**Kick-off: single-channel robot pipette, 20 to 300 µL**

Laboratories that run our liquid-handling robot on small batches need one accurate channel. We will build an air-displacement pipette that the robot carries upright and commands. Only the disposable tip may touch the sample. We expect 3,000 a year. It is a premium instrument: accuracy comes before price, but waste will not be excused.

**Dosing**
- Set volumes in steps of 0.1 µL or finer.
- Error within 1% at 300 µL and 5% at 20 µL.
- At least 30 µL of extra air to clear the last drop.
- The robot cuts the current between strokes; the dose must stay put.

**Tips**
- Our standard cone: 4.15 mm across at the end, 4.65 at 3.2 up, 4.8 at 7.8, then a step to 5.1 at 8.2.
- Tips are 59 mm long, seat 8.2 deep, have a 6.8 mm collar and hold 410 µL below the nozzle.
- The robot presses them on with up to 20 N. Pushing one off can take 20 N, and must work anywhere over the deck.
- The bare nozzle's end must survive a 5 N sideways knock.

**Fit**
- At most 50 mm wide, 65 deep and 340 long without a tip; at most 600 g.
- Must reach the bottom of a tube 120 mm tall with a 14 mm bore.
- Flat mount face with three M3 threads: two 22 mm apart, one centred 138 mm below them. The nozzle's axis is 24 mm in front of the face, its end 107.5 mm below the lowest thread.
- A ten-way ribbon plug (2 x 5, 2.54 mm) enters from behind, 26 mm above the upper threads, with up to 30 N. It brings one two-phase stepper channel of 0.7 A, a 3.3 V serial bus and one switch input.

**Use and making**
- 15 to 35 °C, wiped with 70% ethanol.
- A technician must be able to change worn seals with hand tools, without disturbing the drive.
- We are a small instrument maker. Assembly is by hand at one bench, and no mould may have more than one side action.

# The design

## What the memo turns into

A piston moves air, and air moves the liquid. Four demands shape the rest:

- **Stroke.** 300 µL, a blow-out and a tip ejection must all come from one stepper channel.
- **Thrust.** The worst moment is a tight tip letting go: 20 N for the tip, 6.4 N for the ejector's return spring and about 1.6 N of seal drag less weight, so 28 N. With a factor of 1.5 the drive needs 42 N.
- **Reach.** A 120 mm tube needs a slim nose. The tip adds 50.8 mm below the nozzle's end, so about 70 mm of nozzle must be slim too.
- **Heat and air.** Trapped air grows by 1/295 per °C, so its volume and the motor's heat both count.

## Sizing the stroke

A 3.5 mm piston sweeps 9.62 µL/mm, so 300 µL takes 31.2 mm. From the start position the carrier can rise 35 mm to its stop, and the home switch trips at 33.8 mm. Going down, 4 mm blows out, the ejector's prongs are met at 5.5 mm, and the sleeve is then pushed 14 mm. The hard stop is 1.5 mm further, at 21 mm. Total travel is 56 mm.

The long nose would otherwise be dead length, so the air chamber goes inside the nozzle. The motor stands in front of the piston's axis, with its screw running down beside the piston.

| Choice | Taken | Weighed against it | Why that loses |
|---|---|---|---|
| Drive | Screw 14 mm in front of the piston | Screw in line above it | The piston must hang below the screw's end at the top of the stroke: 305 + 56 = 361 mm, over 340 |
| Piston | 3.5 mm | 5 mm | 0.098 µL a step, at the limit; a 0.01 mm error costs 0.2 µL, 1% of a 20 µL dose |
| Lead | 1 mm | 2 mm | Lead angle 6.6°; a greased thread with friction under 0.11 no longer locks itself |
| Motor | 28 mm frame, 60 N mm running | 20 mm frame, about 20 N mm | 2π x 20 x 0.27 / 1 = 34 N, under 42 |
| Ejection | Overtravel of the same drive | A second motor | The ribbon has one motor channel |
| Seal | O-ring fixed in the nozzle, round the rod | Seal on the piston | It needs a parallel bore; a moulded chamber needs draft |

The chosen motor gives 2π x 60 x 0.27 / 1 ≈ 100 N. We rate the drive at 60 N.

## No lost motion at 20 µL

20 µL is only 2.1 mm of stroke, so play must go.

- The bought nut is split, and its 10 N spring presses the halves on opposite flanks of the thread.
- A spring of 8.5 N holds the piston's lower clip against the carrier. That is about four times the seal's drag, so the piston follows in both directions.
- A like spring holds the O-ring and its two retainers on their seat.
- The O-ring (3.5 x 1.5) sits in a 1.25 mm gap, a squeeze of 17%. It fills 1.77 / (1.25 x 1.7) = 83% of its space.

The carrier's hole leaves the piston 0.4 mm to each side. A guide bush standing in both the chassis and the nozzle centres it, so carriage and nozzle need not be matched to hundredths.

## Pushing the tip off

A sleeve slides on the nozzle, held up against its flange by a 3.4 N spring. It rests 7.8 mm above a seated tip. Two prongs reach up through the chassis, and the carrier meets them only after blow-out, with 1.5 mm to spare. The sleeve then pushes the tip 6.2 mm.

The prongs stand 22.6 mm behind the screw, so 26 N on them puts about 600 N mm on the guide. A 7 mm profile rail with a 30.8 mm long carriage takes it: the usual rating is about 4,800 N mm.

## Pieces and how they are made

One casting carries rail, motor and nozzle. Milling it from solid would start from a block of about 1.2 kg, twice the whole instrument's allowance, and turn most of it to chips. Casting leaves only seats and holes to cut.

A steel nozzle would be far stiffer, but each would need a 1.6 mm airway drilled 49 mm deep. A core pin forms it in a moulding.

| Piece | Material | Process | What it asks of the shape |
|---|---|---|---|
| Chassis | Aluminium A380 | Die casting, milled seats | Draft front to back; rail seat and shelves cut in one set-up |
| Cover | PC-ABS | Injection moulding, one slide | Open back and bottom, 2.2 mm wall |
| Bottom cap | PC-ABS | Injection moulding | Window under the hook in place of a slide |
| Nozzle | PPS-GF40 | Injection moulding | Every bore opens upward |
| Ejector sleeve | Acetal | Injection moulding, one slide | Taper serves as draft |
| Carrier | PBT-GF30 | Injection moulding, one slide | Guide seat and its holes face one way |
| Piston | Stainless 316 | Turned, ground, polished | Plain rod, two grooves |
| Guide bush, retainers | Acetal | Turned | Finished in one chucking |
| Springs | Stainless 304 | Coiled | Closed ends |
| Board | FR4 | Etched, soldered | Screws clear of the motor |
| Label | PC film | Die cut | Rounded corners |

Bought: motor with Tr6 x 1 screw, nut, rail and carriage, O-ring, home switch, connectors, clips, screws and washers.

## Building it around the piston

1. Screw the rail to the chassis, then the carrier to the carriage.
2. Fit the upper clip, washer and spring to the piston, drop it through the carrier, and add the lower clip underneath.
3. Screw in the finished board.
4. Lay the nut on the carrier, turn the screw into it and fix the motor. Tighten the nut only with the carrier at home, where the short length of screw centres it.
5. Load the nozzle with retainers, greased O-ring, spring and bush. Slide it up over the piston and screw it on.
6. Fit cover, sleeve, ejector spring, cap and label. Then weigh doses and store the calibration; the board has no memory for it in the model yet.

For a seal change, two cap screws and a hook release cap, spring and sleeve. Two more screws free the nozzle.

## Against the memo

| Target | Verdict |
|---|---|
| 300 µL | Met: 33.8 x 9.62 = 325 µL before the switch trips |
| Steps of 0.1 µL | Met: 9.62 / 200 = 0.048 µL |
| 1% and 5% error | Open: warmth (below) must be worked out, then doses tested |
| 30 µL extra air | Met: 4 x 9.62 = 38 µL |
| Only the tip touches the sample | Met: a full dose leaves 410 - 300 = 110 µL of air below the nozzle |
| Dose stays without current | Met: 3.3° lead angle holds with friction above 0.06; greased bronze on steel has about 0.1 or more |
| Tip on and off, 20 N | Thrust met: 28 N needed, 60 rated. Sleeve and drive are on board, so any place over the deck will do. The cone's grip is to be tested with real tips |
| 5 N sideways | Met: 592 N mm / 61 mm³ = 10 MPa under the flange, at most doubled by the fillet's notch; PPS-GF40 bears some 150 |
| 50 x 65 x 340 mm | Met: 45.0 x 58.2 x 305, over cap and screw heads |
| 600 g | Met: about 510 g |
| 120 mm tube, 14 mm bore | Met: 133 mm reach, 11.0 mm across at most |
| Mount and ribbon | Met: threads and plug at the given places; the 30 N goes into three screws around the plug; the motor takes 0.67 of the 0.7 A |
| 15 to 35 °C, ethanol | To be tested, above all on the screwed PC-ABS |
| Seal change | Met: hex keys and a blade, drive untouched |
| One side action | Met: one slide each for cover, sleeve and carrier, none for the rest |
| Hand assembly at one bench | Met: screws, clips, one snap hook and a stick-on label |
| Cost | Not costed: tools and pieces must be priced for 3,000 a year before release |

Known trade-offs and open points:

- **Dead air.** About 750 µL lies under the piston at the start, plus 410 in the tip. Overtravel for ejection adds some 17 x 13.5 = 230 µL of it. A full tip's 43 mm of water stretches the air by about 0.42% x 1,160 = 5 µL, which calibration must correct.
- **Warmth.** One degree between draw and dispense moves 1,160 / 295 = 4 µL, a fifth of the smallest dose. The 5% limit there, 1 µL, allows only 0.25 °C. The housing has no cooling vents, so cutting the current at rest matters. Still open: work out how far the motor warms the air. If that is too much, dose at a lower current, since dosing needs little thrust; slimming the chamber can save less than a third of the air.
- **A springy nose.** The nozzle's end gives about 0.2 mm per newton sideways.
- **A missed home switch.** The upper stop is 25 mm behind the screw, so a stall there levers on the carriage. The lower stop's feet are only 6 mm away. Carriage and carrier must yet be worked out for a full stall, or the robot must home at a lower current.

design.py (build123d, millimetres) builds the pieces and their assembly, and ends with product, the parts list, where each made piece names the folder of its shop programs. Its other words: bodies: what moves as one, the first standing still; joins: how the copies of a body hold; joints: a tree, each at 0 in the pose drawn; holds_by: the pair that keeps a setting, or hand, or load; loose: taken away before the rest moves; stops: copies that meet at the end of a range; couples: gears, screws, belts and cables; followers: pushed along until they touch; springs: their two ends; cables: drawn only; order: each copy with the way it comes from, and how far; show: about six seconds of the product at work; stands: false if it is held, hung or bolted down; mounted: what a wall, door or bench holds; prop: only held or worked on; pushed: stays until it is moved on; part_of: the larger machine; yearly: how many are made in a year; spec: the ratings, loads, sizes and flows of such a product; aside: pushed off its place meanwhile; tolerances: datums, sizes and fits that matter, by piece. Part 1 of 2:

FILE: design.py
"""Single-channel air-displacement pipette, 20-300 µL, for a liquid-handling robot.

The piston's axis is z, and heights are from the nozzle's end."""
from math import atan2, cos, degrees, hypot, pi, radians, sin, tan

from build123d import *


# Cover and label
WIDTH, TOP, EDGE_R = 42, 302, 3
FRONT, BACK = -34, 24  # the back is the mount face
DRAFT = 1.3  # cover and chassis open toward the back
SLOPE = tan(radians(DRAFT))
WALL, TOP_WALL, PLAY = 2.2, 2.5, 0.2
RIM_BACK = BACK - 0.3  # cover and cap stay clear of the robot's mount
TONGUE, TONGUE_H, TONGUE_END, TONGUE_DRAFT, TONGUE_LEAD_IN = 1, 3.2, 21.8, 3, 0.5  # the cap's lip holds it front and back
CATCH_W, CATCH_T, CATCH_OUT, CATCH_Z = 14, 1.3, 2, 93.8  # ledge inside the front, for the cap's hook
LABEL_W, LABEL_H, LABEL_T, LABEL_R = 33.2, 24.2, 0.5, 0.5
LABEL_Z, LABEL_GAP = 107.2, 0.3

# Bottom cap
CAP_Z, CAP_H, SEAM = 82.5, 9, 0.6
CAP_PROUD, CAP_DRAFT, CAP_EDGE_R = 0.2, 2, 1
CAP_WALL, CAP_LIP, CAP_LEDGE = 2, 1.2, 3
CAP_BORE, CAP_BOSS, CAP_SEAT, COLLAR_T = 12.4, 10.2, 2.5, 1.4
HOOK_W, HOOK_T, HOOK_BARB, HOOK_HEAD, HOOK_DRAFT = 10, 1.5, 1, 2.6, 3  # it catches 0.8 deep
HOOK_Y, HOOK_Z = FRONT + WALL + CATCH_OUT + PLAY, CATCH_Z + PLAY - CAP_Z
COVER_Z = CAP_Z + CAP_H + SEAM

CONE = [(4.15, 0), (4.65, 3.2), (4.8, 7.8), (5.1, 8.2)]  # diameter, height
CONE_EDGE, NECK_TOP = 0.6, 19
NECK_D, TIP_SEAT = CONE[-1]
NOZZLE_L, STEM_D, STEM_Z, STEM_R = 121.5, 7, 22, 0.8
FLANGE_T, FLANGE_D, FLANGE_EAR, FLANGE_SCREW = 3, 13, 8, (11, -2)
FLANGE_SCREWS = [(side * FLANGE_SCREW[0], FLANGE_SCREW[1]) for side in (-1, 1)]
PIN_DRAFT = 0.5

# Disposable 300 µL robot tip, as (diameter, depth under the collar's top)
TIP_L, TIP_COLLAR_H, TIP_KNEE = 59, 11, 40
TIP_OUTSIDE = [(6.8, 0), (6.4, TIP_COLLAR_H), (5.4, TIP_COLLAR_H), (3.9, TIP_KNEE), (1.1, TIP_L)]
TIP_MOUTH, TIP_BORE = [(5.2, 0), (5, 3)], [(4.4, TIP_COLLAR_H), (3, TIP_KNEE), (0.5, TIP_L)]
TIP_LAND, TIP_PRESS = 1, 0.04  # its land seals on the foot of the cone's band, this much tight on the diameter
NOZZLE_Z = TIP_L - TIP_SEAT  # the seated tip's end is z = 0
BAND_D, BAND_Z = CONE[1]
BAND_TAPER = (CONE[2][0] - BAND_D) / (CONE[2][1] - BAND_Z)

# Travel from the start position
HOME, BLOW_OUT = 35, 4  # the switch trips 1.2 short of the stop at HOME
IDLE, EJECT, OVERRUN = 5.5, 14, 1.5  # down to the prongs, on with the sleeve, and to spare before the stop
EJECTED = -(IDLE + EJECT)
LOWEST = EJECTED - OVERRUN
SLEEVE_TRAVEL = EJECT + OVERRUN + 0.5
TIP_DROP = 15  # the freed tip falls clear of the nozzle

# Piston and seal
PISTON_D, PISTON_END, PISTON_HEAD = 3.5, 72, 1.5  # 9.62 µL a millimetre
PISTON_CHAMFER, PISTON_LEAD_IN = 0.3, (0.35, 1)
FULL_STROKE = round(300 / (pi / 4 * PISTON_D**2), 1)
CLIP_GROOVE, CLIP_T, GROOVE_W, PISTON_WASHER_T = 2.3, 0.6, 0.65, 0.5  # DIN 6799 2.3
# Two like springs of 8.5 N, four times the seal's drag: one holds the O-ring on its seat, one the piston on the carrier
PRELOAD_D, PRELOAD_WIRE, PRELOAD_COILS, PRELOAD_FREE, PRELOAD_L = 5.7, 0.6, 4, 10, 6
CORD, GLAND_D, SEAL_W = 1.5, 6, 1.7  # O-ring 3.5 x 1.5, greased; squeezed 17%, it widens and bears on both retainers
RETAINER_D, RETAINER_BORE, RETAINER_L = 5.8, 3.6, 2
# The guide bush stands in the shelf's reamed hole and the nozzle's recess, and so puts nozzle and piston on one axis
BUSH_HOLE, RECESS_D, RECESS_L = 6, 7, 2
BUSH_D, BUSH_L, BUSH_COLLAR_D, BUSH_COLLAR_L, BUSH_BORE, BUSH_CHAMFER = 5.96, 4.2, 6.92, 1.8, 3.55, 0.3
SEAL_SPRING_Z = NOZZLE_L - BUSH_COLLAR_L - PRELOAD_L
SEAL_Z = SEAL_SPRING_Z - RETAINER_L - SEAL_W / 2
GLAND_Z = SEAL_Z - SEAL_W / 2 - RETAINER_L
CHAMBER_Z = PISTON_END + LOWEST - 1
BORES = [(1.6, 0, CHAMBER_Z - 1), (4, CHAMBER_Z, GLAND_Z)]  # air way and chamber: smallest diameter, from, to

# Ejector sleeve, with heights from its lower end
SLEEVE_Z, SLEEVE_D, SLEEVE_DRAFT = 16, 9.5, 0.65
NOSE_D, NOSE_L, NOSE_R = 8.9, 4, 0.8
SLOT_W, SLOT_L, SLOT_Z = 1.8, 11, 12.5
SLEEVE_WALL, LIP_D, LIP_L = 1.1, 5.7, 2  # the lip meets the tip's collar
YOKE_Z, YOKE_T, YOKE_D, YOKE_EAR = 95.5, 2.5, 16.5, 5.5
PRONG_R, PRONG_ANGLE, PRONG_D = 9.5, 65, 3.2  # they pass beside the nozzle's flange
PRONGS = [(side * PRONG_R * cos(radians(PRONG_ANGLE)), side * PRONG_R * sin(radians(PRONG_ANGLE))) for side in (-1, 1)]
SLEEVE_L = NOZZLE_L - FLANGE_T - SLEEVE_Z
SPRING_D, SPRING_WIRE, SPRING_COILS, SPRING_FREE = 14.5, 0.9, 6, 36
SPRING_Z = CAP_Z + CAP_WALL
SPRING_L = SLEEVE_Z + YOKE_Z - SPRING_Z

# Screw holes
M2, M25, M3, M2_CORE = 2, 2.5, 3, 1.6
M2_CLEAR, M25_CLEAR, M3_CLEAR, M3_WELL = 2.4, 2.9, 3.4, 7.4
M2_WASHER_T, M3_WASHER_T = 0.3, 0.5
END_SCREW_Y = 18  # cap and cover screws, on washers and tightened to 0.25 N m
END_SCREWS = [(x, END_SCREW_Y) for x in (-10, 10)]

# Chassis, with heights from the nozzle's seat
CHASSIS_W = WIDTH - 2 * (WALL + PLAY)
CHASSIS_Z = (CAP_Z + CAP_H - NOZZLE_L, TOP - TOP_WALL - NOZZLE_L)
SPINE, SIDE_WALL, END_WALL, RIM_Y = 3, 2.4, 4.5, 15
POCKET_DRAFT, CORNER_R, ROOT_R, STOCK = 4, 2, 0.8, 0.25
SHELF_T, SHELF_TIP = 4.5, -12  # a driver passes in front of it to the nut's screws
MOTOR_Z, MOTOR_SHELF_T, MOTOR_SHELF_TIP = 109, 3, -29.5
CHEEK_T, CHEEK_H = 1.8, 36  # they brace the motor's shelf
SEATS = [(0, -1, 14.5), (SHELF_T, 1, 14.5), (MOTOR_Z, 1, 1)]  # height, facing, milled to y
PAD_Y, SHOULDER_L, SHOULDER_W, SHOULDER_H = 19, 50, 2.5, 1
MOUNT_HOLES, MOUNT_BOSS, MOUNT_T = [(-11, 124), (11, 124), (0, -14)], 7, 6  # for the robot's three M3 x 6
WINDOW_W, WINDOW_H = 23, 11.5  # the robot's mount ends below it, and leaves the ribbon's plug free
BOARD_BOSS, BOARD_TAP = 5, 5.5
PRONG_HOLE, FINGER_HOLE, FINGER_Y = 4, 8, 9

# NEMA 11 stepper with a Tr6 x 1 lead screw
MOTOR_Y, MOTOR_W, MOTOR_L, MOTOR_PITCH, MOTOR_TAP = -14, 28, 45, 23, 3.5
PILOT_D, PILOT_H = 22, 2
SCREW_D, SCREW_L, LEAD, JOURNAL = 6, 101, 1, 20
MOTOR_HOLES = [(x * MOTOR_PITCH / 2, y * MOTOR_PITCH / 2) for x in (-1, 1) for y in (-1, 1)]

# MGN7H linear guide
RAIL_W, RAIL_H, RAIL_L, RAIL_WEB, RAIL_PITCH, RAIL_Z = 7, 4.8, 90, 2.5, 15, 56
RAIL_HOLES = [(0, (i - 2.5) * RAIL_PITCH) for i in range(6)]
RACE, RACE_Z = 1.2, 3.3
BLOCK_W, BLOCK_L, BLOCK_H, BLOCK_CLEAR, BLOCK_TAP = 17, 30.8, 8, 1.5, 2.5
BLOCK_HOLES = [(x * 6, z * 6.5) for x in (-1, 1) for z in (-1, 1)]

# Board and what is soldered to it, with places from its lower edge
BOARD_W, BOARD_L, BOARD_T, BOARD_R, BOARD_Y, BOARD_Z = 38, 60, 1.6, 2, 14.1, 113.5
BOARD_HOLES, BOARD_HOLE = [(-16, 22), (16, 22), (0, 47)], 2.2  # beside and above the motor
HEADER, HEADER_AT, HEADER_PITCH = (20.3, 8.9, 9.1), 36.5, 2.54  # IEC 60603-13, 10 ways
PLUG, PLUG_AT, PLUG_PITCH = (9.9, 4.5, 8), (-7, 55), 2
SWITCH, SWITCH_AT, SWITCH_PITCH, SWITCH_PINS = (13.3, 7, 5.3), 1, 5, 8.3
BUTTON_OUT, BUTTON_TRIP, BUTTON_PRESS = 3.5, 0.8, 2  # it can go 2.5 past its trip

# Bought anti-backlash nut: a spring presses its two halves against opposite flanks of the screw
NUT_D, NUT_L, NUT_FLANGE_D, NUT_FLANGE_T, NUT_SCREW_X = 9.5, 20, 18, 3, 6.6
NUT_SPRING_D, NUT_SPRING_L = 11, 14

# Carrier, with heights from the deck's underside
DECK_W, DECK_T, DECK_FRONT, DECK_R, SPRING_POCKET = 25, 3, -24, 3, 0.8
FOOT_H, FOOT_D, FOOT_X, FOOT_Y = 3, 3.5, 10, -8  # near the nut, so that a stall spares the carriage
PLATE_Y, PLATE_T, BLOCK_Z = PAD_Y - BLOCK_H, 3.9, 21
FENCE_W, FENCE_H, FENCE_L = 2.2, 1.5, 26  # it lies against the carriage's ground side
GUSSET_T, GUSSET_H, GUSSET_TOE, FINGER_W = 2.2, 32, -19, 4
PISTON_FLOAT, NUT_FLOAT = 0.8, 1  # the guide bush centres the piston; the lead screw centres the nut before it is tightened
DECK_Z = NOZZLE_L + SHELF_T + FOOT_H - LOWEST
BUTTON_Z = NOZZLE_L + BOARD_Z + SWITCH_AT - BUTTON_OUT
FINGER_H = BUTTON_Z + BUTTON_PRESS - DECK_Z - HOME
PISTON_SPRING_Z = DECK_T - SPRING_POCKET
CLIPS = [-CLIP_T, PISTON_SPRING_Z + PRELOAD_L + PISTON_WASHER_T]
GROOVES = [DECK_Z - PISTON_END + z for z in (CLIPS[0], CLIPS[1] + CLIP_T - GROOVE_W)]
PISTON_L = GROOVES[1] + GROOVE_W + PISTON_HEAD

UP = (Align.CENTER, Align.CENTER, Align.MIN)
DOWN = (Align.CENTER, Align.CENTER, Align.MAX)


def facing_front(y):
    return Plane.XZ.offset(-y)


def spread(y):
    """How far a drafted face has opened between the front and y."""
    return (y - FRONT) * SLOPE


def under_motor_shelf(y):
    """The height of that drafted face above the nozzle's seat."""
    return MOTOR_Z - MOTOR_SHELF_T - (y - MOTOR_SHELF_TIP) * SLOPE


def flare(d, length, draft):
    """The radius of a drafted round of diameter d, a length further on."""
    return d / 2 + length * tan(radians(draft))


def drafted_box(width, z0, z1, front, back, front_r=0, top_r=0):
    """A box that measures width by z0 to z1 in the front's plane, and opens toward the back."""
    with BuildPart() as box:
        with BuildSketch(facing_front(back)):
            with Locations((0, (z0 + z1) / 2)):
                Rectangle(width + 2 * spread(back), z1 - z0 + 2 * spread(back))
        extrude(amount=back - front, taper=DRAFT)
        face, top = box.faces().sort_by(Axis.Y)[0], box.faces().sort_by(Axis.Z)[-1]
        upright = face.edges().sort_by(Axis.Z)[1:3]
        if top_r:
            fillet(upright + top.edges().sort_by(Axis.Y)[:3], top_r)
        elif front_r:
            fillet(upright, front_r)
    return box.part


def turned(points, rounds=()):
    """An outline of (radius, z) revolved about z; rounds are (index of a corner, radius)."""
    with BuildPart() as piece:
        with BuildSketch(Plane.XZ) as outline:
            with BuildLine():
                Polyline(*points, close=True)
            make_face()
            for corner, radius in rounds:
                fillet(outline.vertices().sort_by_distance((*points[corner], 0))[0], radius)
        revolve(axis=Axis.Z)
    return piece.part


def eared(hub, ear, places):
    """A flange outline: a hub joined by tangents to an ear at each place."""
    with BuildSketch() as outline:
        Circle(hub / 2)
        for x, y in places:
            reach = hypot(x, y)
            lean = (hub - ear) / 2 / reach
            rise = (1 - lean**2) ** 0.5
            Polygon((hub / 2 * lean, -hub / 2 * rise), (reach + ear / 2 * lean, -ear / 2 * rise), (reach + ear / 2 * lean, ear / 2 * rise),
                    (hub / 2 * lean, hub / 2 * rise), align=None, rotation=degrees(atan2(y, x)))
        with Locations(*places):
            Circle(ear / 2)
    return outline.sketch


COVER_SCREW_Z = TOP + spread(END_SCREW_Y) - 0.3
TONGUE_EDGE = Plane((0, FRONT, -TONGUE_H), x_dir=(1, 0, 0), z_dir=(0, tan(radians(TONGUE_DRAFT)), 1))


def cover_room():
    return drafted_box(WIDTH - 2 * WALL, -CAP_H, TOP - TOP_WALL - COVER_Z, FRONT + WALL, BACK, top_r=EDGE_R - WALL)


def cover_screw_holes():
    """For two screws from above, with a flat seat for each washer."""
    with BuildPart() as holes:
        with Locations(*[(x, y, COVER_SCREW_Z - COVER_Z) for x, y in END_SCREWS]):
            Cylinder(M3_WELL / 2, TOP_WALL, align=UP)
            Cylinder(M3_CLEAR / 2, 2 * TOP_WALL, align=DOWN)
    return holes.part


def make_cover():
    step = WALL - TONGUE
    with BuildPart() as cover:
        # tongue that stands inside the cap, with a lead-in
        add(drafted_box(WIDTH - 2 * step, -CAP_H, TONGUE_H, FRONT + step, TONGUE_END, front_r=EDGE_R - step))
        split(bisect_by=TONGUE_EDGE)
        chamfer(cover.faces().sort_by(Axis.Z)[0].edges().sort_by(Axis.Y)[:-1], TONGUE_LEAD_IN)
        add(drafted_box(WIDTH, 0, TOP - COVER_Z, FRONT, RIM_BACK, top_r=EDGE_R))
        add(cover_room(), mode=Mode.SUBTRACT)
        # ledge for the cap's hook
        with Locations((0, FRONT + WALL, CATCH_Z - COVER_Z)):
            Box(CATCH_W, CATCH_OUT, CATCH_T, align=(Align.CENTER, Align.MIN, Align.MAX))
        with BuildSketch(facing_front(FRONT)):
            with Locations((0, LABEL_Z - COVER_Z)):
                RectangleRounded(LABEL_W + 2 * LABEL_GAP, LABEL_H + 2 * LABEL_GAP, LABEL_R + LABEL_GAP)
        extrude(amount=-LABEL_T, mode=Mode.SUBTRACT)
        add(cover_screw_holes(), mode=Mode.SUBTRACT)
    return cover.part


def make_label():
    with BuildPart() as label:
        with BuildSketch():
            RectangleRounded(LABEL_W, LABEL_H, LABEL_R)
        extrude(amount=LABEL_T)
    return label.part


CAP_RIM = Plane((0, FRONT, CAP_H), x_dir=(1, 0, 0), z_dir=(0, SLOPE, 1))
CAP_SCREW_Z = CAP_H - spread(END_SCREW_Y) - CAP_SEAT


def cap_outline(inset):
    front, back = FRONT - CAP_PROUD + inset, RIM_BACK - inset
    near, far = (WIDTH / 2 + CAP_PROUD - inset + spread(y) for y in (front, back))
    with BuildSketch() as outline:
        Polygon((-near, front), (near, front), (far, back), (-far, back), align=None)
        fillet(outline.vertices().group_by(Axis.Y)[0], EDGE_R + CAP_PROUD - inset)
        fillet(outline.vertices().group_by(Axis.Y)[-1], max(CAP_WALL - inset, 0.5))
    return outline.sketch


def cap_room():
    """The cap's hollow, with a rebate for the cover's tongue."""
    with BuildPart() as room:
        for inset, floor in ((CAP_WALL, CAP_WALL), (CAP_LIP, CAP_LEDGE)):
            with BuildSketch(Plane.XY.offset(CAP_H)):
                add(cap_outline(inset))
            extrude(amount=floor - CAP_H, taper=1)
        fillet(room.edges().group_by(Axis.Z)[0], 0.4)
    return room.part


def cap_screw_holes():
    with BuildPart() as holes:
        with Locations(*END_SCREWS):
            Cone(flare(M3_WELL, CAP_SCREW_Z, 1), M3_WELL / 2, CAP_SCREW_Z, align=UP)
            Cylinder(M3_CLEAR / 2, CAP_H, align=UP)
        split(bisect_by=CAP_RIM, keep=Keep.BOTTOM)
    return holes.part


def hook_window():
    """Under the hook's barb: it drains the cap, and a blade goes through it to free the hook."""
    with BuildPart() as window:
        with BuildSketch(Plane.XY.offset(HOOK_Z)):
            with Locations((0, HOOK_Y)):
                Rectangle(HOOK_W + 2 * PLAY, HOOK_BARB + PLAY, align=(Align.CENTER, Align.MAX))
        extrude(amount=-HOOK_Z, taper=-HOOK_DRAFT)
    return window.part


def make_bottom_cap():
    collar, collar_top = SPRING_D / 2 + 0.3, SLEEVE_Z + YOKE_Z - SLEEVE_TRAVEL - CAP_Z
    with BuildPart() as cap:
        with BuildSketch(Plane.XY.offset(CAP_H)):
            add(cap_outline(0))
        extrude(amount=-CAP_H, taper=CAP_DRAFT)
        fillet(cap.edges().group_by(Axis.Z)[0], CAP_EDGE_R)
        add(cap_room(), mode=Mode.SUBTRACT)
        # screw bosses
        with Locations(*[(x, y, CAP_WALL) for x, y in END_SCREWS]):
            Cone(CAP_BOSS / 2, flare(CAP_BOSS, -CAP_H, 1), CAP_H, align=UP)
        split(bisect_by=CAP_RIM, keep=Keep.BOTTOM)
        # collar that centres the spring, stops the sleeve and keeps drips from the bore
        add(turned([(collar, CAP_WALL), (collar + COLLAR_T, CAP_WALL), (collar + COLLAR_T - 0.2, collar_top), (collar + 0.15, collar_top)]))
        # hook that hangs the cap's front on the cover
        with BuildSketch(Plane.XY.offset(HOOK_Z)):
            with Locations((0, HOOK_Y)):
                Rectangle(HOOK_W, HOOK_T, align=(Align.CENTER, Align.MIN))
        extrude(amount=CAP_WALL - HOOK_Z, taper=-HOOK_DRAFT)
        with BuildSketch(Plane.YZ):
            with Locations((HOOK_Y, HOOK_Z)):
                Polygon((-HOOK_BARB, 0), (HOOK_T, 0), (HOOK_T - 0.1, HOOK_HEAD), (0.2, HOOK_HEAD), (-HOOK_BARB, 0.4), align=None)
        extrude(amount=HOOK_W / 2, both=True)
        add(hook_window(), mode=Mode.SUBTRACT)
        Hole(CAP_BORE / 2)
        add(cap_screw_holes(), mode=Mode.SUBTRACT)
    return cap.part


def nozzle_bore():
    """The air way as (radius, z), from the nozzle's end up through chamber, gland and recess."""
    points, recess_z = [], NOZZLE_L - RECESS_L
    for d, start, end in BORES:
        points += [(d / 2, start), (flare(d, end - start, PIN_DRAFT), end)]
    points += [(flare(GLAND_D, z - SEAL_Z, PIN_DRAFT), z) for z in (GLAND_Z, recess_z - 1)]
    return points + [(RECESS_D / 2, recess_z), (flare(RECESS_D, RECESS_L, PIN_DRAFT), NOZZLE_L)]


def make_nozzle():
    flange_z = NOZZLE_L - FLANGE_T
    outside = [*((d / 2, z) for d, z in CONE), (flare(NECK_D, NECK_TOP - TIP_SEAT, PIN_DRAFT), NECK_TOP), (STEM_D / 2, STEM_Z),
               (flare(STEM_D, flange_z - STEM_Z, SLEEVE_DRAFT), flange_z)]
    with BuildPart() as nozzle:
        add(turned([(0, 0), *outside, (0, flange_z)], rounds=[(1, CONE_EDGE)]))
        with BuildSketch(Plane.XY.offset(NOZZLE_L)):
            add(eared(FLANGE_D, FLANGE_EAR, FLANGE_SCREWS))
        extrude(amount=-FLANGE_T, taper=PIN_DRAFT)
        fillet(nozzle.faces().filter_by(Axis.Z).sort_by(Axis.Z)[-2].inner_wires().edges(), STEM_R)
        add(turned([(0, 0), *nozzle_bore(), (0, NOZZLE_L)]), mode=Mode.SUBTRACT)
        with Locations(*[(x, y, NOZZLE_L) for x, y in FLANGE_SCREWS]):
            Hole(M3_CLEAR / 2, FLANGE_T)
    return nozzle.part


def sleeve_bore():
    """As (radius, z); the bevel at the top clears the nozzle's fillet."""
    inside = SLEEVE_D - 2 * SLEEVE_WALL
    top = flare(inside, SLEEVE_L, SLEEVE_DRAFT)
    return [(LIP_D / 2, 0), (LIP_D / 2, LIP_L), (flare(inside, NOSE_L, SLEEVE_DRAFT), NOSE_L), (top, SLEEVE_L - STEM_R), (top + 0.6, SLEEVE_L)]


def sleeve_slot():
    with BuildPart() as slot:
        with BuildSketch(Plane.XZ):
            with Locations((0, SLOT_Z)):
                RectangleRounded(SLOT_W, SLOT_L, SLOT_W / 3)
        extrude(amount=SLEEVE_D)
    return slot.part


def make_ejector_sleeve():
    deck, prong = YOKE_Z + YOKE_T, DECK_Z - IDLE - SLEEVE_Z - YOKE_Z - YOKE_T
    widest = flare(SLEEVE_D, YOKE_Z, SLEEVE_DRAFT)
    with BuildPart() as sleeve:
        add(turned([(0, 0), (NOSE_D / 2, 0), (flare(SLEEVE_D, NOSE_L, SLEEVE_DRAFT), NOSE_L), (widest, YOKE_Z), (widest + 0.4, deck),
                    (widest + 0.3, SLEEVE_L), (0, SLEEVE_L)], rounds=[(1, NOSE_R)]))
        # yoke for the spring, and two prongs that the carrier pushes
        with BuildSketch(Plane.XY.offset(YOKE_Z)):
            add(eared(YOKE_D, YOKE_EAR, PRONGS))
        extrude(amount=YOKE_T, taper=PIN_DRAFT)
        with Locations(*[(x, y, deck) for x, y in PRONGS]):
            Cone(PRONG_D / 2, flare(PRONG_D, -prong, PIN_DRAFT), prong, align=UP)
        chamfer(sleeve.edges().group_by(Axis.Z)[-1], 0.3)
        add(turned([(0, 0), *sleeve_bore(), (0, SLEEVE_L)]), mode=Mode.SUBTRACT)
        add(sleeve_slot(), mode=Mode.SUBTRACT)
    return sleeve.part


def make_ejector_spring():
    with BuildPart() as spring:
        Cylinder(SPRING_D / 2, SPRING_L, align=UP)
        Hole(SPRING_D / 2 - SPRING_WIRE)
    return spring.part


def make_preload_spring():
    with BuildPart() as spring:
        Cylinder(PRELOAD_D / 2, PRELOAD_L, align=UP)
        Hole(PRELOAD_D / 2 - PRELOAD_WIRE)
    return spring.part


def make_piston():
    r, root, (rise, lead_in) = PISTON_D / 2, CLIP_GROOVE / 2, PISTON_LEAD_IN
    grooves = [point for z in GROOVES for point in ((r, z), (root, z), (root, z + GROOVE_W), (r, z + GROOVE_W))]
    with BuildPart() as piston:
        add(turned([(0, 0), (r - rise, 0), (r, lead_in), *grooves, (r, PISTON_L), (0, PISTON_L)]))
        chamfer(piston.edges().group_by(Axis.Z)[-1], PISTON_CHAMFER)
    return piston.part


def make_seal_retainer():
    with BuildPart() as retainer:
        Cylinder(RETAINER_D / 2, RETAINER_L, align=UP)
        Hole(RETAINER_BORE / 2)
    return retainer.part


def make_guide_bush():
    with BuildPart() as bush:
        Cylinder(BUSH_D / 2, BUSH_L, align=UP)
        Cylinder(BUSH_COLLAR_D / 2, BUSH_COLLAR_L, align=DOWN)
        chamfer(bush.edges().group_by(Axis.Z)[0] + bush.edges().group_by(Axis.Z)[-1], BUSH_CHAMFER)
        Hole(BUSH_BORE / 2)
    return bush.part


def plate_face(z):
    """The y of the carrier plate's drafted front, under the screw heads."""
    return PLATE_Y - PLATE_T + z * tan(radians(PIN_DRAFT))


def make_carrier():
    shoulder = NOZZLE_L + under_motor_shelf(PLATE_Y) - DECK_Z - HOME
    with BuildPart() as carrier:
        # deck, plate and gussets: a drafted block, hollowed to a channel and sloped
        with BuildSketch():
            with Locations((0, DECK_FRONT)):
                RectangleRounded(DECK_W, PLATE_Y + 2 * DECK_R - DECK_FRONT, DECK_R, align=(Align.CENTER, Align.MIN))
        extrude(amount=FINGER_H, taper=PIN_DRAFT)
        split(bisect_by=facing_front(PLATE_Y))
        with BuildPart(mode=Mode.SUBTRACT) as channel:
            with BuildSketch(Plane.XY.offset(FINGER_H)):
                with Locations((0, plate_face(FINGER_H))):
                    RectangleRounded(2 * flare(DECK_W - 2 * GUSSET_T, FINGER_H, PIN_DRAFT), 2 * DECK_W, 1.5, align=(Align.CENTER, Align.MAX))
            extrude(amount=DECK_T - FINGER_H, taper=PIN_DRAFT)
            fillet(channel.edges().group_by(Axis.Z)[0], ROOT_R)
        with BuildSketch(Plane.YZ):
            Polygon((DECK_FRONT, DECK_T), (GUSSET_TOE, DECK_T), (plate_face(GUSSET_H), GUSSET_H),
                    (plate_face(FINGER_H), FINGER_H), (DECK_FRONT, FINGER_H), align=None)
        extrude(amount=DECK_W, both=True, mode=Mode.SUBTRACT)
        # shoulders that stop at the motor's shelf, and between them the finger for the home switch
        with BuildSketch(Plane.XZ):
            Polygon((FINGER_W / 2, shoulder), (DECK_W, shoulder), (DECK_W, FINGER_H), (FINGER_W / 2 - 0.2, FINGER_H), align=None)
            mirror(about=Plane.YZ)
        extrude(amount=DECK_W, both=True, mode=Mode.SUBTRACT)
        # feet that stop on the nozzle's shelf
        with Locations((-FOOT_X, FOOT_Y), (FOOT_X, FOOT_Y)):
            Cone(flare(FOOT_D, -FOOT_H, 2), FOOT_D / 2, FOOT_H, align=DOWN)
        # fence that squares the carrier on the carriage
        with Locations((BLOCK_W / 2, PLATE_Y, BLOCK_Z)):
            Box(FENCE_W, FENCE_H, FENCE_L, align=(Align.MIN, Align.MIN, Align.CENTER))
        with Locations((0, 0, DECK_T)):
            CounterBoreHole((PISTON_D + PISTON_FLOAT) / 2, PRELOAD_D / 2 + PLAY, SPRING_POCKET)
        with Locations((0, MOTOR_Y)):
            Hole((SCREW_D + NUT_FLOAT) / 2)
            with PolarLocations(NUT_SCREW_X, 2):
                Hole((M2 + NUT_FLOAT) / 2)
        with Locations(facing_front(PLATE_Y)):
            with Locations(*[(x, BLOCK_Z + z) for x, z in BLOCK_HOLES]):
                Cylinder(M2_CLEAR / 2, PLATE_T, align=UP, mode=Mode.SUBTRACT)
    return carrier.part


def chassis_casting():
    """The die casting, with stock on the mount face, the rail's pad and the shelves."""
    z0, z1 = CHASSIS_Z
    floor = facing_front(BACK - SPINE)
    with BuildPart() as casting:
        add(drafted_box(CHASSIS_W, z0, z1, RIM_Y, BACK + STOCK))
        fillet(casting.edges().filter_by(lambda e: RIM_Y + 1 < e.center().Y < BACK - 1), CORNER_R)
        with BuildSketch(facing_front(RIM_Y)):
            with Locations((0, (z0 + z1) / 2)):
                RectangleRounded(CHASSIS_W + 2 * (spread(RIM_Y) - SIDE_WALL), z1 - z0 + 2 * (spread(RIM_Y) - END_WALL), 2.5)
        extrude(amount=RIM_Y - BACK + SPINE, taper=POCKET_DRAFT, mode=Mode.SUBTRACT)
        # pad for the rail
        with BuildSketch(floor):
            with Locations((0, RAIL_Z)):
                SlotOverall(RAIL_L, RAIL_W, rotation=90)
        extrude(amount=BACK - SPINE - PAD_Y + STOCK, taper=POCKET_DRAFT)
        # shoulder that the rail lies against
        with BuildSketch(floor):
            with Locations((RAIL_W / 2 + SHOULDER_W, RAIL_Z)):
                RectangleRounded(SHOULDER_W + 1.5, SHOULDER_L, 1, align=(Align.MAX, Align.CENTER))
        extrude(amount=BACK - SPINE - PAD_Y + SHOULDER_H, taper=POCKET_DRAFT)
        # bosses for the mount's and the board's screws
        for places, d, height in ((MOUNT_HOLES, MOUNT_BOSS, MOUNT_T - SPINE),
                                  ([(x, BOARD_Z + z) for x, z in BOARD_HOLES], BOARD_BOSS, BACK - SPINE - BOARD_Y)):
            with Locations(floor), Locations(*places):
                Cone(flare(d, height, POCKET_DRAFT), d / 2, height, align=UP)
        # cheeks under the motor's shelf: a drafted block, hollowed to a channel and sloped
        with BuildPart():
            heel = MOTOR_Z - MOTOR_SHELF_T - CHEEK_H
            add(drafted_box(CHASSIS_W, heel, MOTOR_Z - 1, MOTOR_SHELF_TIP + CORNER_R, BACK))
            with BuildSketch(facing_front(FRONT)):
                with Locations((0, under_motor_shelf(FRONT))):
                    RectangleRounded(CHASSIS_W - 2 * CHEEK_T, 2 * CHEEK_H, ROOT_R + spread(BACK), align=(Align.CENTER, Align.MAX))
            extrude(amount=FRONT - BACK, taper=DRAFT, mode=Mode.SUBTRACT)
            with BuildSketch(Plane.YZ):
                Polygon((MOTOR_SHELF_TIP + CORNER_R, heel + CHEEK_H), (FRONT, heel + CHEEK_H), (FRONT, 0), (RIM_Y, 0), (RIM_Y, heel), align=None)
            extrude(amount=WIDTH, both=True, mode=Mode.SUBTRACT)
        fillet(casting.faces().filter_by(Axis.Y).group_by(Axis.Y)[-2].edges(), ROOT_R)
        # shelves for nozzle and motor, blended into the floor
        for low, high, tip in ((-STOCK, SHELF_T + STOCK, SHELF_TIP), (MOTOR_Z - MOTOR_SHELF_T, MOTOR_Z + STOCK, MOTOR_SHELF_TIP)):
            grown = -spread(tip)
            add(drafted_box(CHASSIS_W, low - grown, high + grown, tip, BACK, front_r=CORNER_R))
            with BuildSketch(Plane.YZ):
                root = (high - low) / 2 + grown + spread(BACK - SPINE)
                with Locations((BACK - SPINE, (low + high) / 2)):
                    Rectangle(ROOT_R, 2 * (root + ROOT_R), align=(Align.MAX, Align.CENTER))
                    with Locations((-ROOT_R, -root - ROOT_R), (-ROOT_R, root + ROOT_R)):
                        Circle(ROOT_R + 0.02, mode=Mode.SUBTRACT)
            extrude(amount=CHASSIS_W / 2, both=True)
        # window for the ribbon's plug
        with BuildSketch(floor):
            with Locations((0, BOARD_Z + HEADER_AT)):
                RectangleRounded(WINDOW_W, WINDOW_H, 1.5)
        extrude(amount=-SPINE - STOCK, taper=POCKET_DRAFT, mode=Mode.SUBTRACT)
    return casting.part


def chassis_holes():
    """Holes along z: (x, y, z of the mouth, way in, diameter, depth, tapped)."""
    z0, z1 = CHASSIS_Z
    through = MOTOR_Z - under_motor_shelf(RIM_Y)
    holes = [(0, 0, 0, 1, BUSH_HOLE, SHELF_T, False), (0, MOTOR_Y, MOTOR_Z, -1, PILOT_D, through, False),
             (0, FINGER_Y, MOTOR_Z + 1.5, -1, FINGER_HOLE, through + 1.5, False)]
    holes += [(x, y, 0, 1, PRONG_HOLE, SHELF_T, False) for x, y in PRONGS]
    holes += [(x, y, 0, 1, M3, SHELF_T, True) for x, y in FLANGE_SCREWS]
    holes += [(x, MOTOR_Y + y, MOTOR_Z, -1, M25_CLEAR, through, False) for x, y in MOTOR_HOLES]
    for z, way in ((z0, 1), (z1, -1)):
        holes += [(x, y, z - way * (spread(y) + 0.1), way, M3, END_WALL + 1, True) for x, y in END_SCREWS]
    return holes


def make_chassis():
    with BuildPart() as chassis:
        add(chassis_casting())
        split(bisect_by=facing_front(BACK))
        for z, way, to_y in SEATS:
            with Locations((0, to_y, z)):
                Box(2 * WIDTH, 2 * WIDTH, 3, align=(Align.CENTER, Align.MAX, Align.MIN if way > 0 else Align.MAX), mode=Mode.SUBTRACT)
        with Locations((RAIL_W / 2, PAD_Y, RAIL_Z)):
            Box(2 * RAIL_W, 2 * SHOULDER_H, RAIL_L, align=(Align.MAX, Align.MAX, Align.CENTER), mode=Mode.SUBTRACT)
        with Locations(facing_front(BACK)):
            with Locations(*[(x, RAIL_Z + z) for x, z in RAIL_HOLES]):
                Hole(M2 / 2)
            with Locations(*MOUNT_HOLES):
                Hole(M3 / 2)
        with Locations(facing_front(BOARD_Y)), Locations(*[(x, BOARD_Z + z) for x, z in BOARD_HOLES]):
            Hole(M2 / 2, BOARD_TAP)
            Hole(M2_CORE / 2, BOARD_TAP + 1.2)
        for x, y, z, way, d, depth, _ in chassis_holes():
            with Locations((x, y, z)):
                Cylinder(d / 2, depth, align=UP if way > 0 else DOWN, mode=Mode.SUBTRACT)
    return chassis.part


def make_circuit_board():
    with BuildPart() as board:
        with BuildSketch():
            RectangleRounded(BOARD_W, BOARD_L, BOARD_R, align=(Align.CENTER, Align.MIN))
            with Locations(*BOARD_HOLES):
                Circle(BOARD_HOLE / 2, mode=Mode.SUBTRACT)
        extrude(amount=BOARD_T)
    return board.part


# Bought parts

def make_motor():
    with BuildPart() as motor:
        Box(MOTOR_W, MOTOR_W, MOTOR_L, align=UP)
        chamfer(motor.edges().filter_by(Axis.Z), 1.5)
        Cylinder(PILOT_D / 2 - 0.025, PILOT_H, align=DOWN)
        Cylinder(SCREW_D / 2 + 0.025, 2 * JOURNAL, mode=Mode.SUBTRACT)
        with Locations(*MOTOR_HOLES):
            Cylinder(M25 / 2, MOTOR_TAP, align=UP, mode=Mode.SUBTRACT)
    return motor.part


def make_lead_screw():
    with BuildPart() as screw:
        with Locations((0, 0, -SCREW_L)):
            Cylinder(SCREW_D / 2, SCREW_L + JOURNAL, align=UP)
        chamfer(screw.edges().group_by(Axis.Z)[0], 1)
    return screw.part


def make_lead_nut():
    with BuildPart() as nut:
        Cylinder(NUT_FLANGE_D / 2, NUT_FLANGE_T, align=UP)
        Cylinder(NUT_D / 2, NUT_L, align=UP)
        with Locations((0, 0, NUT_L)):
            Cylinder(NUT_SPRING_D / 2, NUT_SPRING_L, align=DOWN)  # spring and second half
        Hole(SCREW_D / 2)  # Tr6 x 1
        with PolarLocations(NUT_SCREW_X, 2):
            Hole(M2 / 2)
    return nut.part


def make_rail():
    with BuildPart() as rail:
        Box(RAIL_W, RAIL_L, RAIL_H, align=UP)
        with Locations((-RAIL_W / 2, 0, RACE_Z), (RAIL_W / 2, 0, RACE_Z)):
            Box(RACE, RAIL_L, RACE, mode=Mode.SUBTRACT)
        with Locations(*[(x, y, RAIL_H) for x, y in RAIL_HOLES]):
            CounterBoreHole(M2_CLEAR / 2, 2.1, RAIL_H - RAIL_WEB)
    return rail.part


def make_carriage():
    with BuildPart() as block:
        with Locations((0, 0, BLOCK_CLEAR)):
            Box(BLOCK_W, BLOCK_L, BLOCK_H - BLOCK_CLEAR, align=UP)
        Box(RAIL_W + 0.06, BLOCK_L, RAIL_H + 0.03, align=UP, mode=Mode.SUBTRACT)
        with Locations((-RAIL_W / 2, 0, RACE_Z), (RAIL_W / 2, 0, RACE_Z)):
            Box(RACE - 0.06, BLOCK_L, RACE - 0.06)
        with Locations(*[(x, y, BLOCK_H) for x, y in BLOCK_HOLES]):
            Hole(M2 / 2, BLOCK_TAP)
    return block.part


def make_home_switch():
    with BuildPart() as switch:
        Box(*SWITCH, align=(Align.CENTER, Align.MIN, Align.MIN))
        with Locations((0, 0, SWITCH[2] / 2)):
            Box(1.7, BUTTON_PRESS + 2.2, 3, align=(Align.CENTER, Align.MIN, Align.CENTER), mode=Mode.SUBTRACT)
        with GridLocations(SWITCH_PITCH, 0, 3, 1), Locations((0, SWITCH_PINS, SWITCH[2] / 2)):
            Box(0.9, 0.4, SWITCH[2] / 2, align=DOWN)
            Box(0.9, SWITCH_PINS - SWITCH[1], 0.4, align=(Align.CENTER, Align.MAX, Align.MAX))
    return switch.part


def make_switch_button():
    with BuildPart() as button:
        with Locations((0, -BUTTON_OUT, SWITCH[2] / 2)):
            Box(1.6, BUTTON_OUT + 2, 2.9, align=(Align.CENTER, Align.MIN, Align.CENTER))
    return button.part


def make_ribbon_header():
    w, h, depth = HEADER
    with BuildPart() as header:
        Box(w, h, depth, align=DOWN)
        with Locations((0, 0, -depth)):
            Box(w - 2.4, h - 2.4, 6.5, align=UP, mode=Mode.SUBTRACT)
            Box(4.5, h / 2, 6.5, align=(Align.CENTER, Align.MIN, Align.MIN), mode=Mode.SUBTRACT)
        with GridLocations(HEADER_PITCH, HEADER_PITCH, 5, 2):
            Box(0.64, 0.64, depth - 0.5, align=DOWN)
    return header.part


def make_motor_plug():
    with BuildPart() as plug:
        Box(*PLUG, align=UP)
    return plug.part


def make_cap_screw(d, length):
    head, key = {2: (3.8, 1.5), 2.5: (4.5, 2), 3: (5.5, 2.5)}[d]
    with BuildPart() as screw:
        Cylinder(head / 2, d, align=UP)
        Cylinder(d / 2, length, align=DOWN)
        with BuildSketch(Plane.XY.offset(d)):
            RegularPolygon(key / 2, 6, major_radius=False)
        extrude(amount=-0.55 * d, mode=Mode.SUBTRACT)
    return screw.part


def make_cover_screw():
    with BuildPart() as screw:
        with BuildSketch(Plane.XZ):
            with BuildLine():
                Polyline((1.3, 1.65), (0, 1.65), (0, -8), (M3 / 2, -8), (M3 / 2, 0), (2.85, 0), (2.85, 0.3))
                RadiusArc((2.85, 0.3), (1.3, 1.65), -3.3)
            make_face()
        revolve(axis=Axis.Z)
        with BuildSketch(Plane.XY.offset(1.65)):
            RegularPolygon(1, 6, major_radius=False)
        extrude(amount=-1.1, mode=Mode.SUBTRACT)
    return screw.part


def make_washer(bore, outside, thickness):
    with BuildPart() as washer:
        Cylinder(outside / 2, thickness, align=UP)
        Hole(bore / 2)
    return washer.part


def make_piston_clip():
    with BuildPart() as clip:
        Cylinder(3, CLIP_T, align=UP)
        Hole(CLIP_GROOVE / 2)
        Box(3, 1.94, CLIP_T, align=(Align.MIN, Align.CENTER, Align.MIN), mode=Mode.SUBTRACT)
    return clip.part


def make_o_ring():
    with BuildPart() as ring:
        Torus((PISTON_D + CORD) / 2, CORD / 2)
    return ring.part


def make_tip():
    land = [(BAND_D + rise * BAND_TAPER - TIP_PRESS, TIP_SEAT - BAND_Z - rise) for rise in (TIP_LAND, 0)]
    with BuildPart() as tip:
        add(turned([(d / 2, -depth) for d, depth in (*TIP_MOUTH, *land, *TIP_BORE, *reversed(TIP_OUTSIDE))]))
    return tip.part

FORWARD, OVER = (90, 0, 0), (180, 0, 0)
on_nozzle = Location((0, 0, NOZZLE_Z))
on_chassis, on_deck = on_nozzle * Location((0, 0, NOZZLE_L)), on_nozzle * Location((0, 0, DECK_Z))
on_motor = on_chassis * Location((0, MOTOR_Y, MOTOR_Z))
on_rail = on_chassis * Location((0, PAD_Y, RAIL_Z), FORWARD)
on_board = on_chassis * Location((0, BOARD_Y, BOARD_Z), FORWARD)
under_flange = [on_nozzle * Location((x, y, NOZZLE_L - FLANGE_T), OVER) for x, y in FLANGE_SCREWS]
under_cap = [on_nozzle * Location((x, y, CAP_Z + CAP_SCREW_Z), OVER) for x, y in END_SCREWS]
on_cover = [on_nozzle * Location((x, y, COVER_SCREW_Z)) for x, y in END_SCREWS]
under_motor = [on_chassis * Location((x, MOTOR_Y + y, under_motor_shelf(MOTOR_Y + y + 1)), OVER) for x, y in MOTOR_HOLES]
on_plate = [on_deck * Location((x, plate_face(BLOCK_Z + z), BLOCK_Z + z), FORWARD) for x, z in BLOCK_HOLES]
under_nut = [on_deck * Location((s * NUT_SCREW_X, MOTOR_Y, 0), OVER) for s in (-1, 1)]

if __name__ == "__main__":
    m2, m25, m3, button_head = make_cap_screw(M2, 6), make_cap_screw(M25, 6), make_cap_screw(M3, 8), make_cover_screw()
    m2_washer, m3_washer = make_washer(2.2, 5, M2_WASHER_T), make_washer(3.2, 7, M3_WASHER_T)
    clip, retainer, preload = make_piston_clip(), make_seal_retainer(), make_preload_spring()
    assembly = Compound(children=[
        on_chassis * make_chassis(),  # Chassis-1
        on_nozzle * Location((0, 0, COVER_Z)) * make_cover(),  # Cover-1
        on_nozzle * Location((0, FRONT + LABEL_T, LABEL_Z), FORWARD) * make_label(),  # Label-1
        on_nozzle * Location((0, 0, CAP_Z)) * make_bottom_cap(),  # Bottom cap-1
        on_nozzle * make_nozzle(),  # Nozzle-1
        on_nozzle * Location((0, 0, TIP_SEAT)) * make_tip(),  # Tip-1
        on_nozzle * Location((0, 0, SLEEVE_Z)) * make_ejector_sleeve(),  # Ejector sleeve-1
        on_nozzle * Location((0, 0, SPRING_Z)) * make_ejector_spring(),  # Ejector spring-1
        *[on_nozzle * Location((0, 0, z)) * retainer for z in (GLAND_Z, SEAL_SPRING_Z - RETAINER_L)],  # Seal retainer
        on_nozzle * Location((0, 0, SEAL_Z)) * make_o_ring(),  # O-ring-1
        *[on_nozzle * Location((0, 0, z)) * preload for z in (SEAL_SPRING_Z, DECK_Z + PISTON_SPRING_Z)],  # Preload spring
        on_chassis * make_guide_bush(),  # Guide bush-1
        on_nozzle * Location((0, 0, PISTON_END)) * make_piston(),  # Piston-1
        *[on_deck * Location((0, 0, z)) * clip for z in CLIPS],  # Piston clip
        on_deck * Location((0, 0, PISTON_SPRING_Z + PRELOAD_L)) * make_washer(3.7, 8, PISTON_WASHER_T),  # Piston washer-1
        on_deck * make_carrier(),  # Carrier-1
        on_deck * Location((0, MOTOR_Y, DECK_T)) * make_lead_nut(),  # Lead nut-1
        on_motor * make_motor(),  # Motor-1
        on_motor * make_lead_screw(),  # Lead screw-1
        on_rail * make_rail(),  # Rail-1
        on_deck * Location((0, PAD_Y, BLOCK_Z), FORWARD) * make_carriage(),  # Carriage-1
        on_board * make_circuit_board(),  # Circuit board-1
        on_board * Location((0, SWITCH_AT, BOARD_T)) * make_home_switch(),  # Home switch-1
        on_board * Location((0, SWITCH_AT, BOARD_T)) * make_switch_button(),  # Switch button-1
        on_board * Location((0, HEADER_AT, 0)) * make_ribbon_header(),  # Ribbon header-1
        on_board * Location((*PLUG_AT, BOARD_T)) * make_motor_plug(),  # Motor plug-1
        *[on_rail * Location((x, y, RAIL_WEB)) * m2 for x, y in RAIL_HOLES],  # Rail screw, thread lock
        *[place * m2_washer for place in on_plate + under_nut],  # Carrier washer
        *[place * Location((0, 0, M2_WASHER_T)) * m2 for place in on_plate],  # Carrier screw, thread lock
        *[place * Location((0, 0, M2_WASHER_T)) * m2 for place in under_nut],  # Nut screw, thread lock
        *[on_board * Location((x, y, BOARD_T)) * m2 for x, y in BOARD_HOLES],  # Board screw
        *[place * m25 for place in under_motor],  # Motor screw, thread lock
        *[place * m3_washer for place in under_flange],  # Nozzle washer
        *[place * Location((0, 0, M3_WASHER_T)) * m3 for place in under_flange],  # Nozzle screw, thread lock
        *[place * m3_washer for place in under_cap + on_cover],  # Housing washer
        *[place * Location((0, 0, M3_WASHER_T)) * m3 for place in under_cap],  # Cap screw
        *[place * Location((0, 0, M3_WASHER_T)) * button_head for place in on_cover],  # Cover screw
    ])


def copies(name, count):
    return [f"{name}-{i + 1}" for i in range(count)]


def spot(x, y, z):
    """A point of the product, z above the nozzle's end."""
    return [x, y, NOZZLE_Z + z]


def put(names, way, travel):
    return {"put": names, "from": way, "travel": travel}


def thread(d, pitch, start, end, male=False):
    return {"male": male, "d": d, "pitch": pitch, "from": list(start), "to": list(end)}


def stroke(act, curve, *more):
    """A move that the robot commands: the plunger's place against the nut's thrust on it."""
    return {"act": act, "joint": "plunger", "from": curve[0][0], "to": curve[-1][0], "grip": "Lead nut-1", "hold": "Chassis-1",
            "at": spot(0, MOTOR_Y, DECK_Z + DECK_T), "by": [["O-ring-1", "Piston-1"], "grease", *more], "curve": curve, "source": "worked"}


ABOVE, BELOW, AHEAD, BEHIND, LEFT = [0, 0, 1], [0, 0, -1], [0, -1, 0], [0, 1, 0], [-1, 0, 0]
TURN = 360 / LEAD
STEPPER = "NEMA 11 bipolar stepper motor 0.67 A 1.8 deg with Tr6x1 lead screw"
GUIDE = "miniature linear guide MGN7H, rail 90"
MICROSWITCH = "long-stroke subminiature microswitch 30 V 0.1 A, gold contacts, right-angle pins"
STAINLESS = {"material": "stainless steel 304", "finish": "stainless steel"}
RAIL_SCREW, CARRIER_SCREW, NUT_SCREW, MOTOR_SCREW, NOZZLE_SCREW = (
    f"{place} screw, thread lock" for place in ("Rail", "Carrier", "Nut", "Motor", "Nozzle"))
SEAL_STACK = ["Seal retainer-1", "O-ring-1", "Seal retainer-2", "Preload spring-1", "Guide bush-1"]
SLIDE = ["Carriage-1", "Carrier-1", *copies("Carrier washer", 4), *copies(CARRIER_SCREW, 4)]
MOTOR_TOP, PLUG_Z = NOZZLE_L + MOTOR_Z + MOTOR_L, NOZZLE_L + BOARD_Z + PLUG_AT[1]
LEADS = [(PLUG_AT[0] + (i - 1.5) * PLUG_PITCH, colour) for i, colour in enumerate(("black", "green", "red", "blue"))]
AT_COLLAR = -(IDLE + SLEEVE_Z - TIP_SEAT)
TIP_FIT, TIP_WEDGE = ["Tip-1", "Nozzle-1"], round(TIP_PRESS / BAND_TAPER, 1)

product = {
    "name": "robot single-channel pipette, 20-300 µL",
    "yearly": 3000,
    "pieces": {
        "Chassis": {"folder": "chassis", "material": "aluminium A380", "finish": "aluminium"},
        "Cover": {"folder": "cover", "material": "PC-ABS", "finish": "#28282a plastic"},
        "Label": {"folder": "label", "material": "PC", "finish": "#222224 plastic"},
        "Bottom cap": {"folder": "bottom_cap", "material": "PC-ABS", "finish": "#111112 plastic"},
        "Nozzle": {"folder": "nozzle", "material": "PPS-GF40", "finish": "#0c0c0d plastic"},
        "Ejector sleeve": {"folder": "ejector_sleeve", "material": "acetal (POM)", "finish": "#171718 plastic"},
        "Ejector spring": {"folder": "ejector_spring", "material": "stainless steel 304", "finish": "stainless steel"},
        "Preload spring": {"folder": "preload_spring", "material": "stainless steel 304", "finish": "stainless steel"},
        "Guide bush": {"folder": "guide_bush", "material": "acetal (POM)", "finish": "white plastic"},
        "Seal retainer": {"folder": "seal_retainer", "material": "acetal (POM)", "finish": "white plastic"},
        "Piston": {"folder": "piston", "material": "stainless steel 316", "finish": "stainless steel"},
        "Carrier": {"folder": "carrier", "material": "PBT-GF30", "finish": "grey plastic"},
        "Circuit board": {"folder": "circuit_board", "material": "FR4", "finish": "green plastic"},
        "Motor": {"bought": STEPPER, "material": "steel", "finish": "blackened steel", "grams": 140,
                  "threads": [thread(M25, 0.45, (x, y, 0), (x, y, MOTOR_TAP)) for x, y in MOTOR_HOLES]},
        "Lead screw": {"bought": STEPPER, "material": "stainless steel 303", "finish": "stainless steel", "grams": 22,
                       "threads": [thread(SCREW_D, LEAD, (0, 0, -PILOT_H), (0, 0, -SCREW_L), male=True)]},
        "Lead nut": {"bought": "spring-loaded anti-backlash flanged nut Tr6x1, preload 10 N, greased, matched to the motor's screw",
                     "material": "phosphor bronze", "finish": "bronze", "grams": 13,
                     "threads": [thread(SCREW_D, LEAD, (0, 0, 0), (0, 0, NUT_L)),
                                 *(thread(M2, 0.4, (x, 0, 0), (x, 0, NUT_FLANGE_T)) for x in (-NUT_SCREW_X, NUT_SCREW_X))]},
        "Rail": {"bought": GUIDE, "material": "stainless steel 420", "finish": "stainless steel", "grams": 20},
        "Carriage": {"bought": GUIDE, "material": "stainless steel 420", "finish": "stainless steel", "grams": 15,
                     "threads": [thread(M2, 0.4, (x, y, BLOCK_H), (x, y, BLOCK_H - BLOCK_TAP)) for x, y in BLOCK_HOLES]},
        "Home switch": {"bought": MICROSWITCH, "material": "PBT-GF30", "finish": "black plastic", "grams": 0.5},
        "Switch button": {"bought": MICROSWITCH, "material": "acetal (POM)", "finish": "red plastic", "grams": 0.05},
        "Ribbon header": {"bought": "shrouded IDC header 2x5 2.54 mm 1 A", "material": "PBT-GF30", "finish": "black plastic", "grams": 1.2},
        # Only the header is soldered; its plug comes on the motor's leads and goes in after the motor
        "Motor plug": {"bought": "4-way wire-to-board connector 2 mm 2 A, header and plug", "material": "PA6", "finish": "white plastic", "grams": 0.5},
        "O-ring": {"bought": "ORING 3.5x1.5", "material": "rubber FKM"},
        "Piston clip": {"bought": "DIN6799 2.3", **STAINLESS},
        "Piston washer": {"bought": "plain washer M3.5, 3.7 x 8 x 0.5", **STAINLESS},
        "Carrier washer": {"bought": "ISO7089 M2", **STAINLESS},
        **{name: {"bought": "ISO7089 M3", **STAINLESS} for name in ("Nozzle washer", "Housing washer")},
        **{name: {"bought": "ISO4762 M2x6", **STAINLESS} for name in (RAIL_SCREW, CARRIER_SCREW, NUT_SCREW, "Board screw")},
        MOTOR_SCREW: {"bought": "ISO4762 M2.5x6", **STAINLESS},
        **{name: {"bought": "ISO4762 M3x8", **STAINLESS} for name in (NOZZLE_SCREW, "Cap screw")},
        "Cover screw": {"bought": "ISO7380 M3x8", "finish": "blackened steel"},
        "Tip": {"bought": "disposable robot pipette tip 300 µL", "material": "PP medical", "finish": "clear", "grams": 0.4, "prop": True},
    },
    "bodies": {
        "frame": ["Chassis-1"],
        "rotor": ["Lead screw-1"],
        "plunger": [*SLIDE, "Lead nut-1", "Carrier washer-5", "Carrier washer-6", *copies(NUT_SCREW, 2),
                    "Piston-1", "Preload spring-2", "Piston washer-1", *copies("Piston clip", 2)],
        "ejector": ["Ejector sleeve-1"],
        "button": ["Switch button-1"],
        "tip": ["Tip-1"],
    },
    "joins": [["Label-1", "Cover-1", "glue"], ["Bottom cap-1", "Cover-1", "snap"],
              *[[part, "Circuit board-1", "solder"] for part in ("Home switch-1", "Ribbon header-1", "Motor plug-1")]],
    "joints": [
        # The motor has no brake: the preloaded nut's 3 degree lead locks itself, so the robot cuts the current between strokes
        {"name": "motor", "type": "hinge", "on": "frame", "moves": "rotor", "at": spot(0, MOTOR_Y, NOZZLE_L + MOTOR_Z), "axis": BELOW,
         "range": [LOWEST * TURN, HOME * TURN], "holds_by": ["Motor-1", "Lead screw-1"]},
        {"name": "plunger", "type": "slide", "on": "frame", "moves": "plunger", "at": spot(0, PAD_Y - RAIL_H, DECK_Z + BLOCK_Z), "axis": ABOVE,
         "range": [LOWEST, HOME]},
        {"name": "ejector", "type": "slide", "on": "frame", "moves": "ejector", "at": spot(0, 0, CAP_Z), "axis": ABOVE, "range": [-SLEEVE_TRAVEL, 0]},
        # As far as the carrier presses it; the switch has travel to spare
        {"name": "button", "type": "slide", "on": "frame", "moves": "button", "at": spot(0, BOARD_Y - BOARD_T - SWITCH[2] / 2, BUTTON_Z), "axis": ABOVE,
         "range": [0, BUTTON_PRESS]},
        {"name": "tip", "type": "slide", "on": "frame", "moves": "tip", "at": spot(0, 0, BAND_Z), "axis": ABOVE, "range": [-TIP_DROP, 0],
         "loose": True, "holds_by": TIP_FIT},
    ],
    "couples": [{"follows": "plunger", "drive": "motor", "ratio": 1 / TURN, "between": ["Lead nut-1", "Lead screw-1"]}],
    "followers": [{"joint": "ejector", "between": ["Ejector sleeve-1", "Carrier-1"], "toward": 1},
                  {"joint": "button", "between": ["Switch button-1", "Carrier-1"], "toward": -1},
                  {"joint": "tip", "between": ["Tip-1", "Ejector sleeve-1"], "pushed": True}],
    "stops": [{"joint": "plunger", "at": LOWEST, "between": ["Carrier-1", "Chassis-1"]},
              {"joint": "plunger", "at": HOME, "between": ["Carrier-1", "Chassis-1"]},
              {"joint": "ejector", "at": -SLEEVE_TRAVEL, "between": ["Ejector sleeve-1", "Bottom cap-1"]},
              {"joint": "ejector", "at": 0, "between": ["Ejector sleeve-1", "Nozzle-1"]}],
    "springs": [{"copy": "Ejector spring-1", "from": ["frame", spot(0, 0, SPRING_Z)], "to": ["ejector", spot(0, 0, SPRING_Z + SPRING_L)]},
                *({"copy": copy, "from": [body, spot(0, 0, z)], "to": [body, spot(0, 0, z + PRELOAD_L)]}
                  for copy, body, z in (("Preload spring-1", "frame", SEAL_SPRING_Z), ("Preload spring-2", "plunger", DECK_Z + PISTON_SPRING_Z)))],
    "cables": [{"d": 1, "finish": f"{colour} plastic",
                "through": [["frame", spot(x, MOTOR_Y + MOTOR_W / 2, MOTOR_TOP - 5), BEHIND], ["frame", spot(x, 4, MOTOR_TOP), ABOVE],
                            ["frame", spot(x, -1, PLUG_Z - 4), ABOVE], ["frame", spot(x, BOARD_Y - BOARD_T - PLUG[2], PLUG_Z), BEHIND]]}
               for x, colour in LEADS],
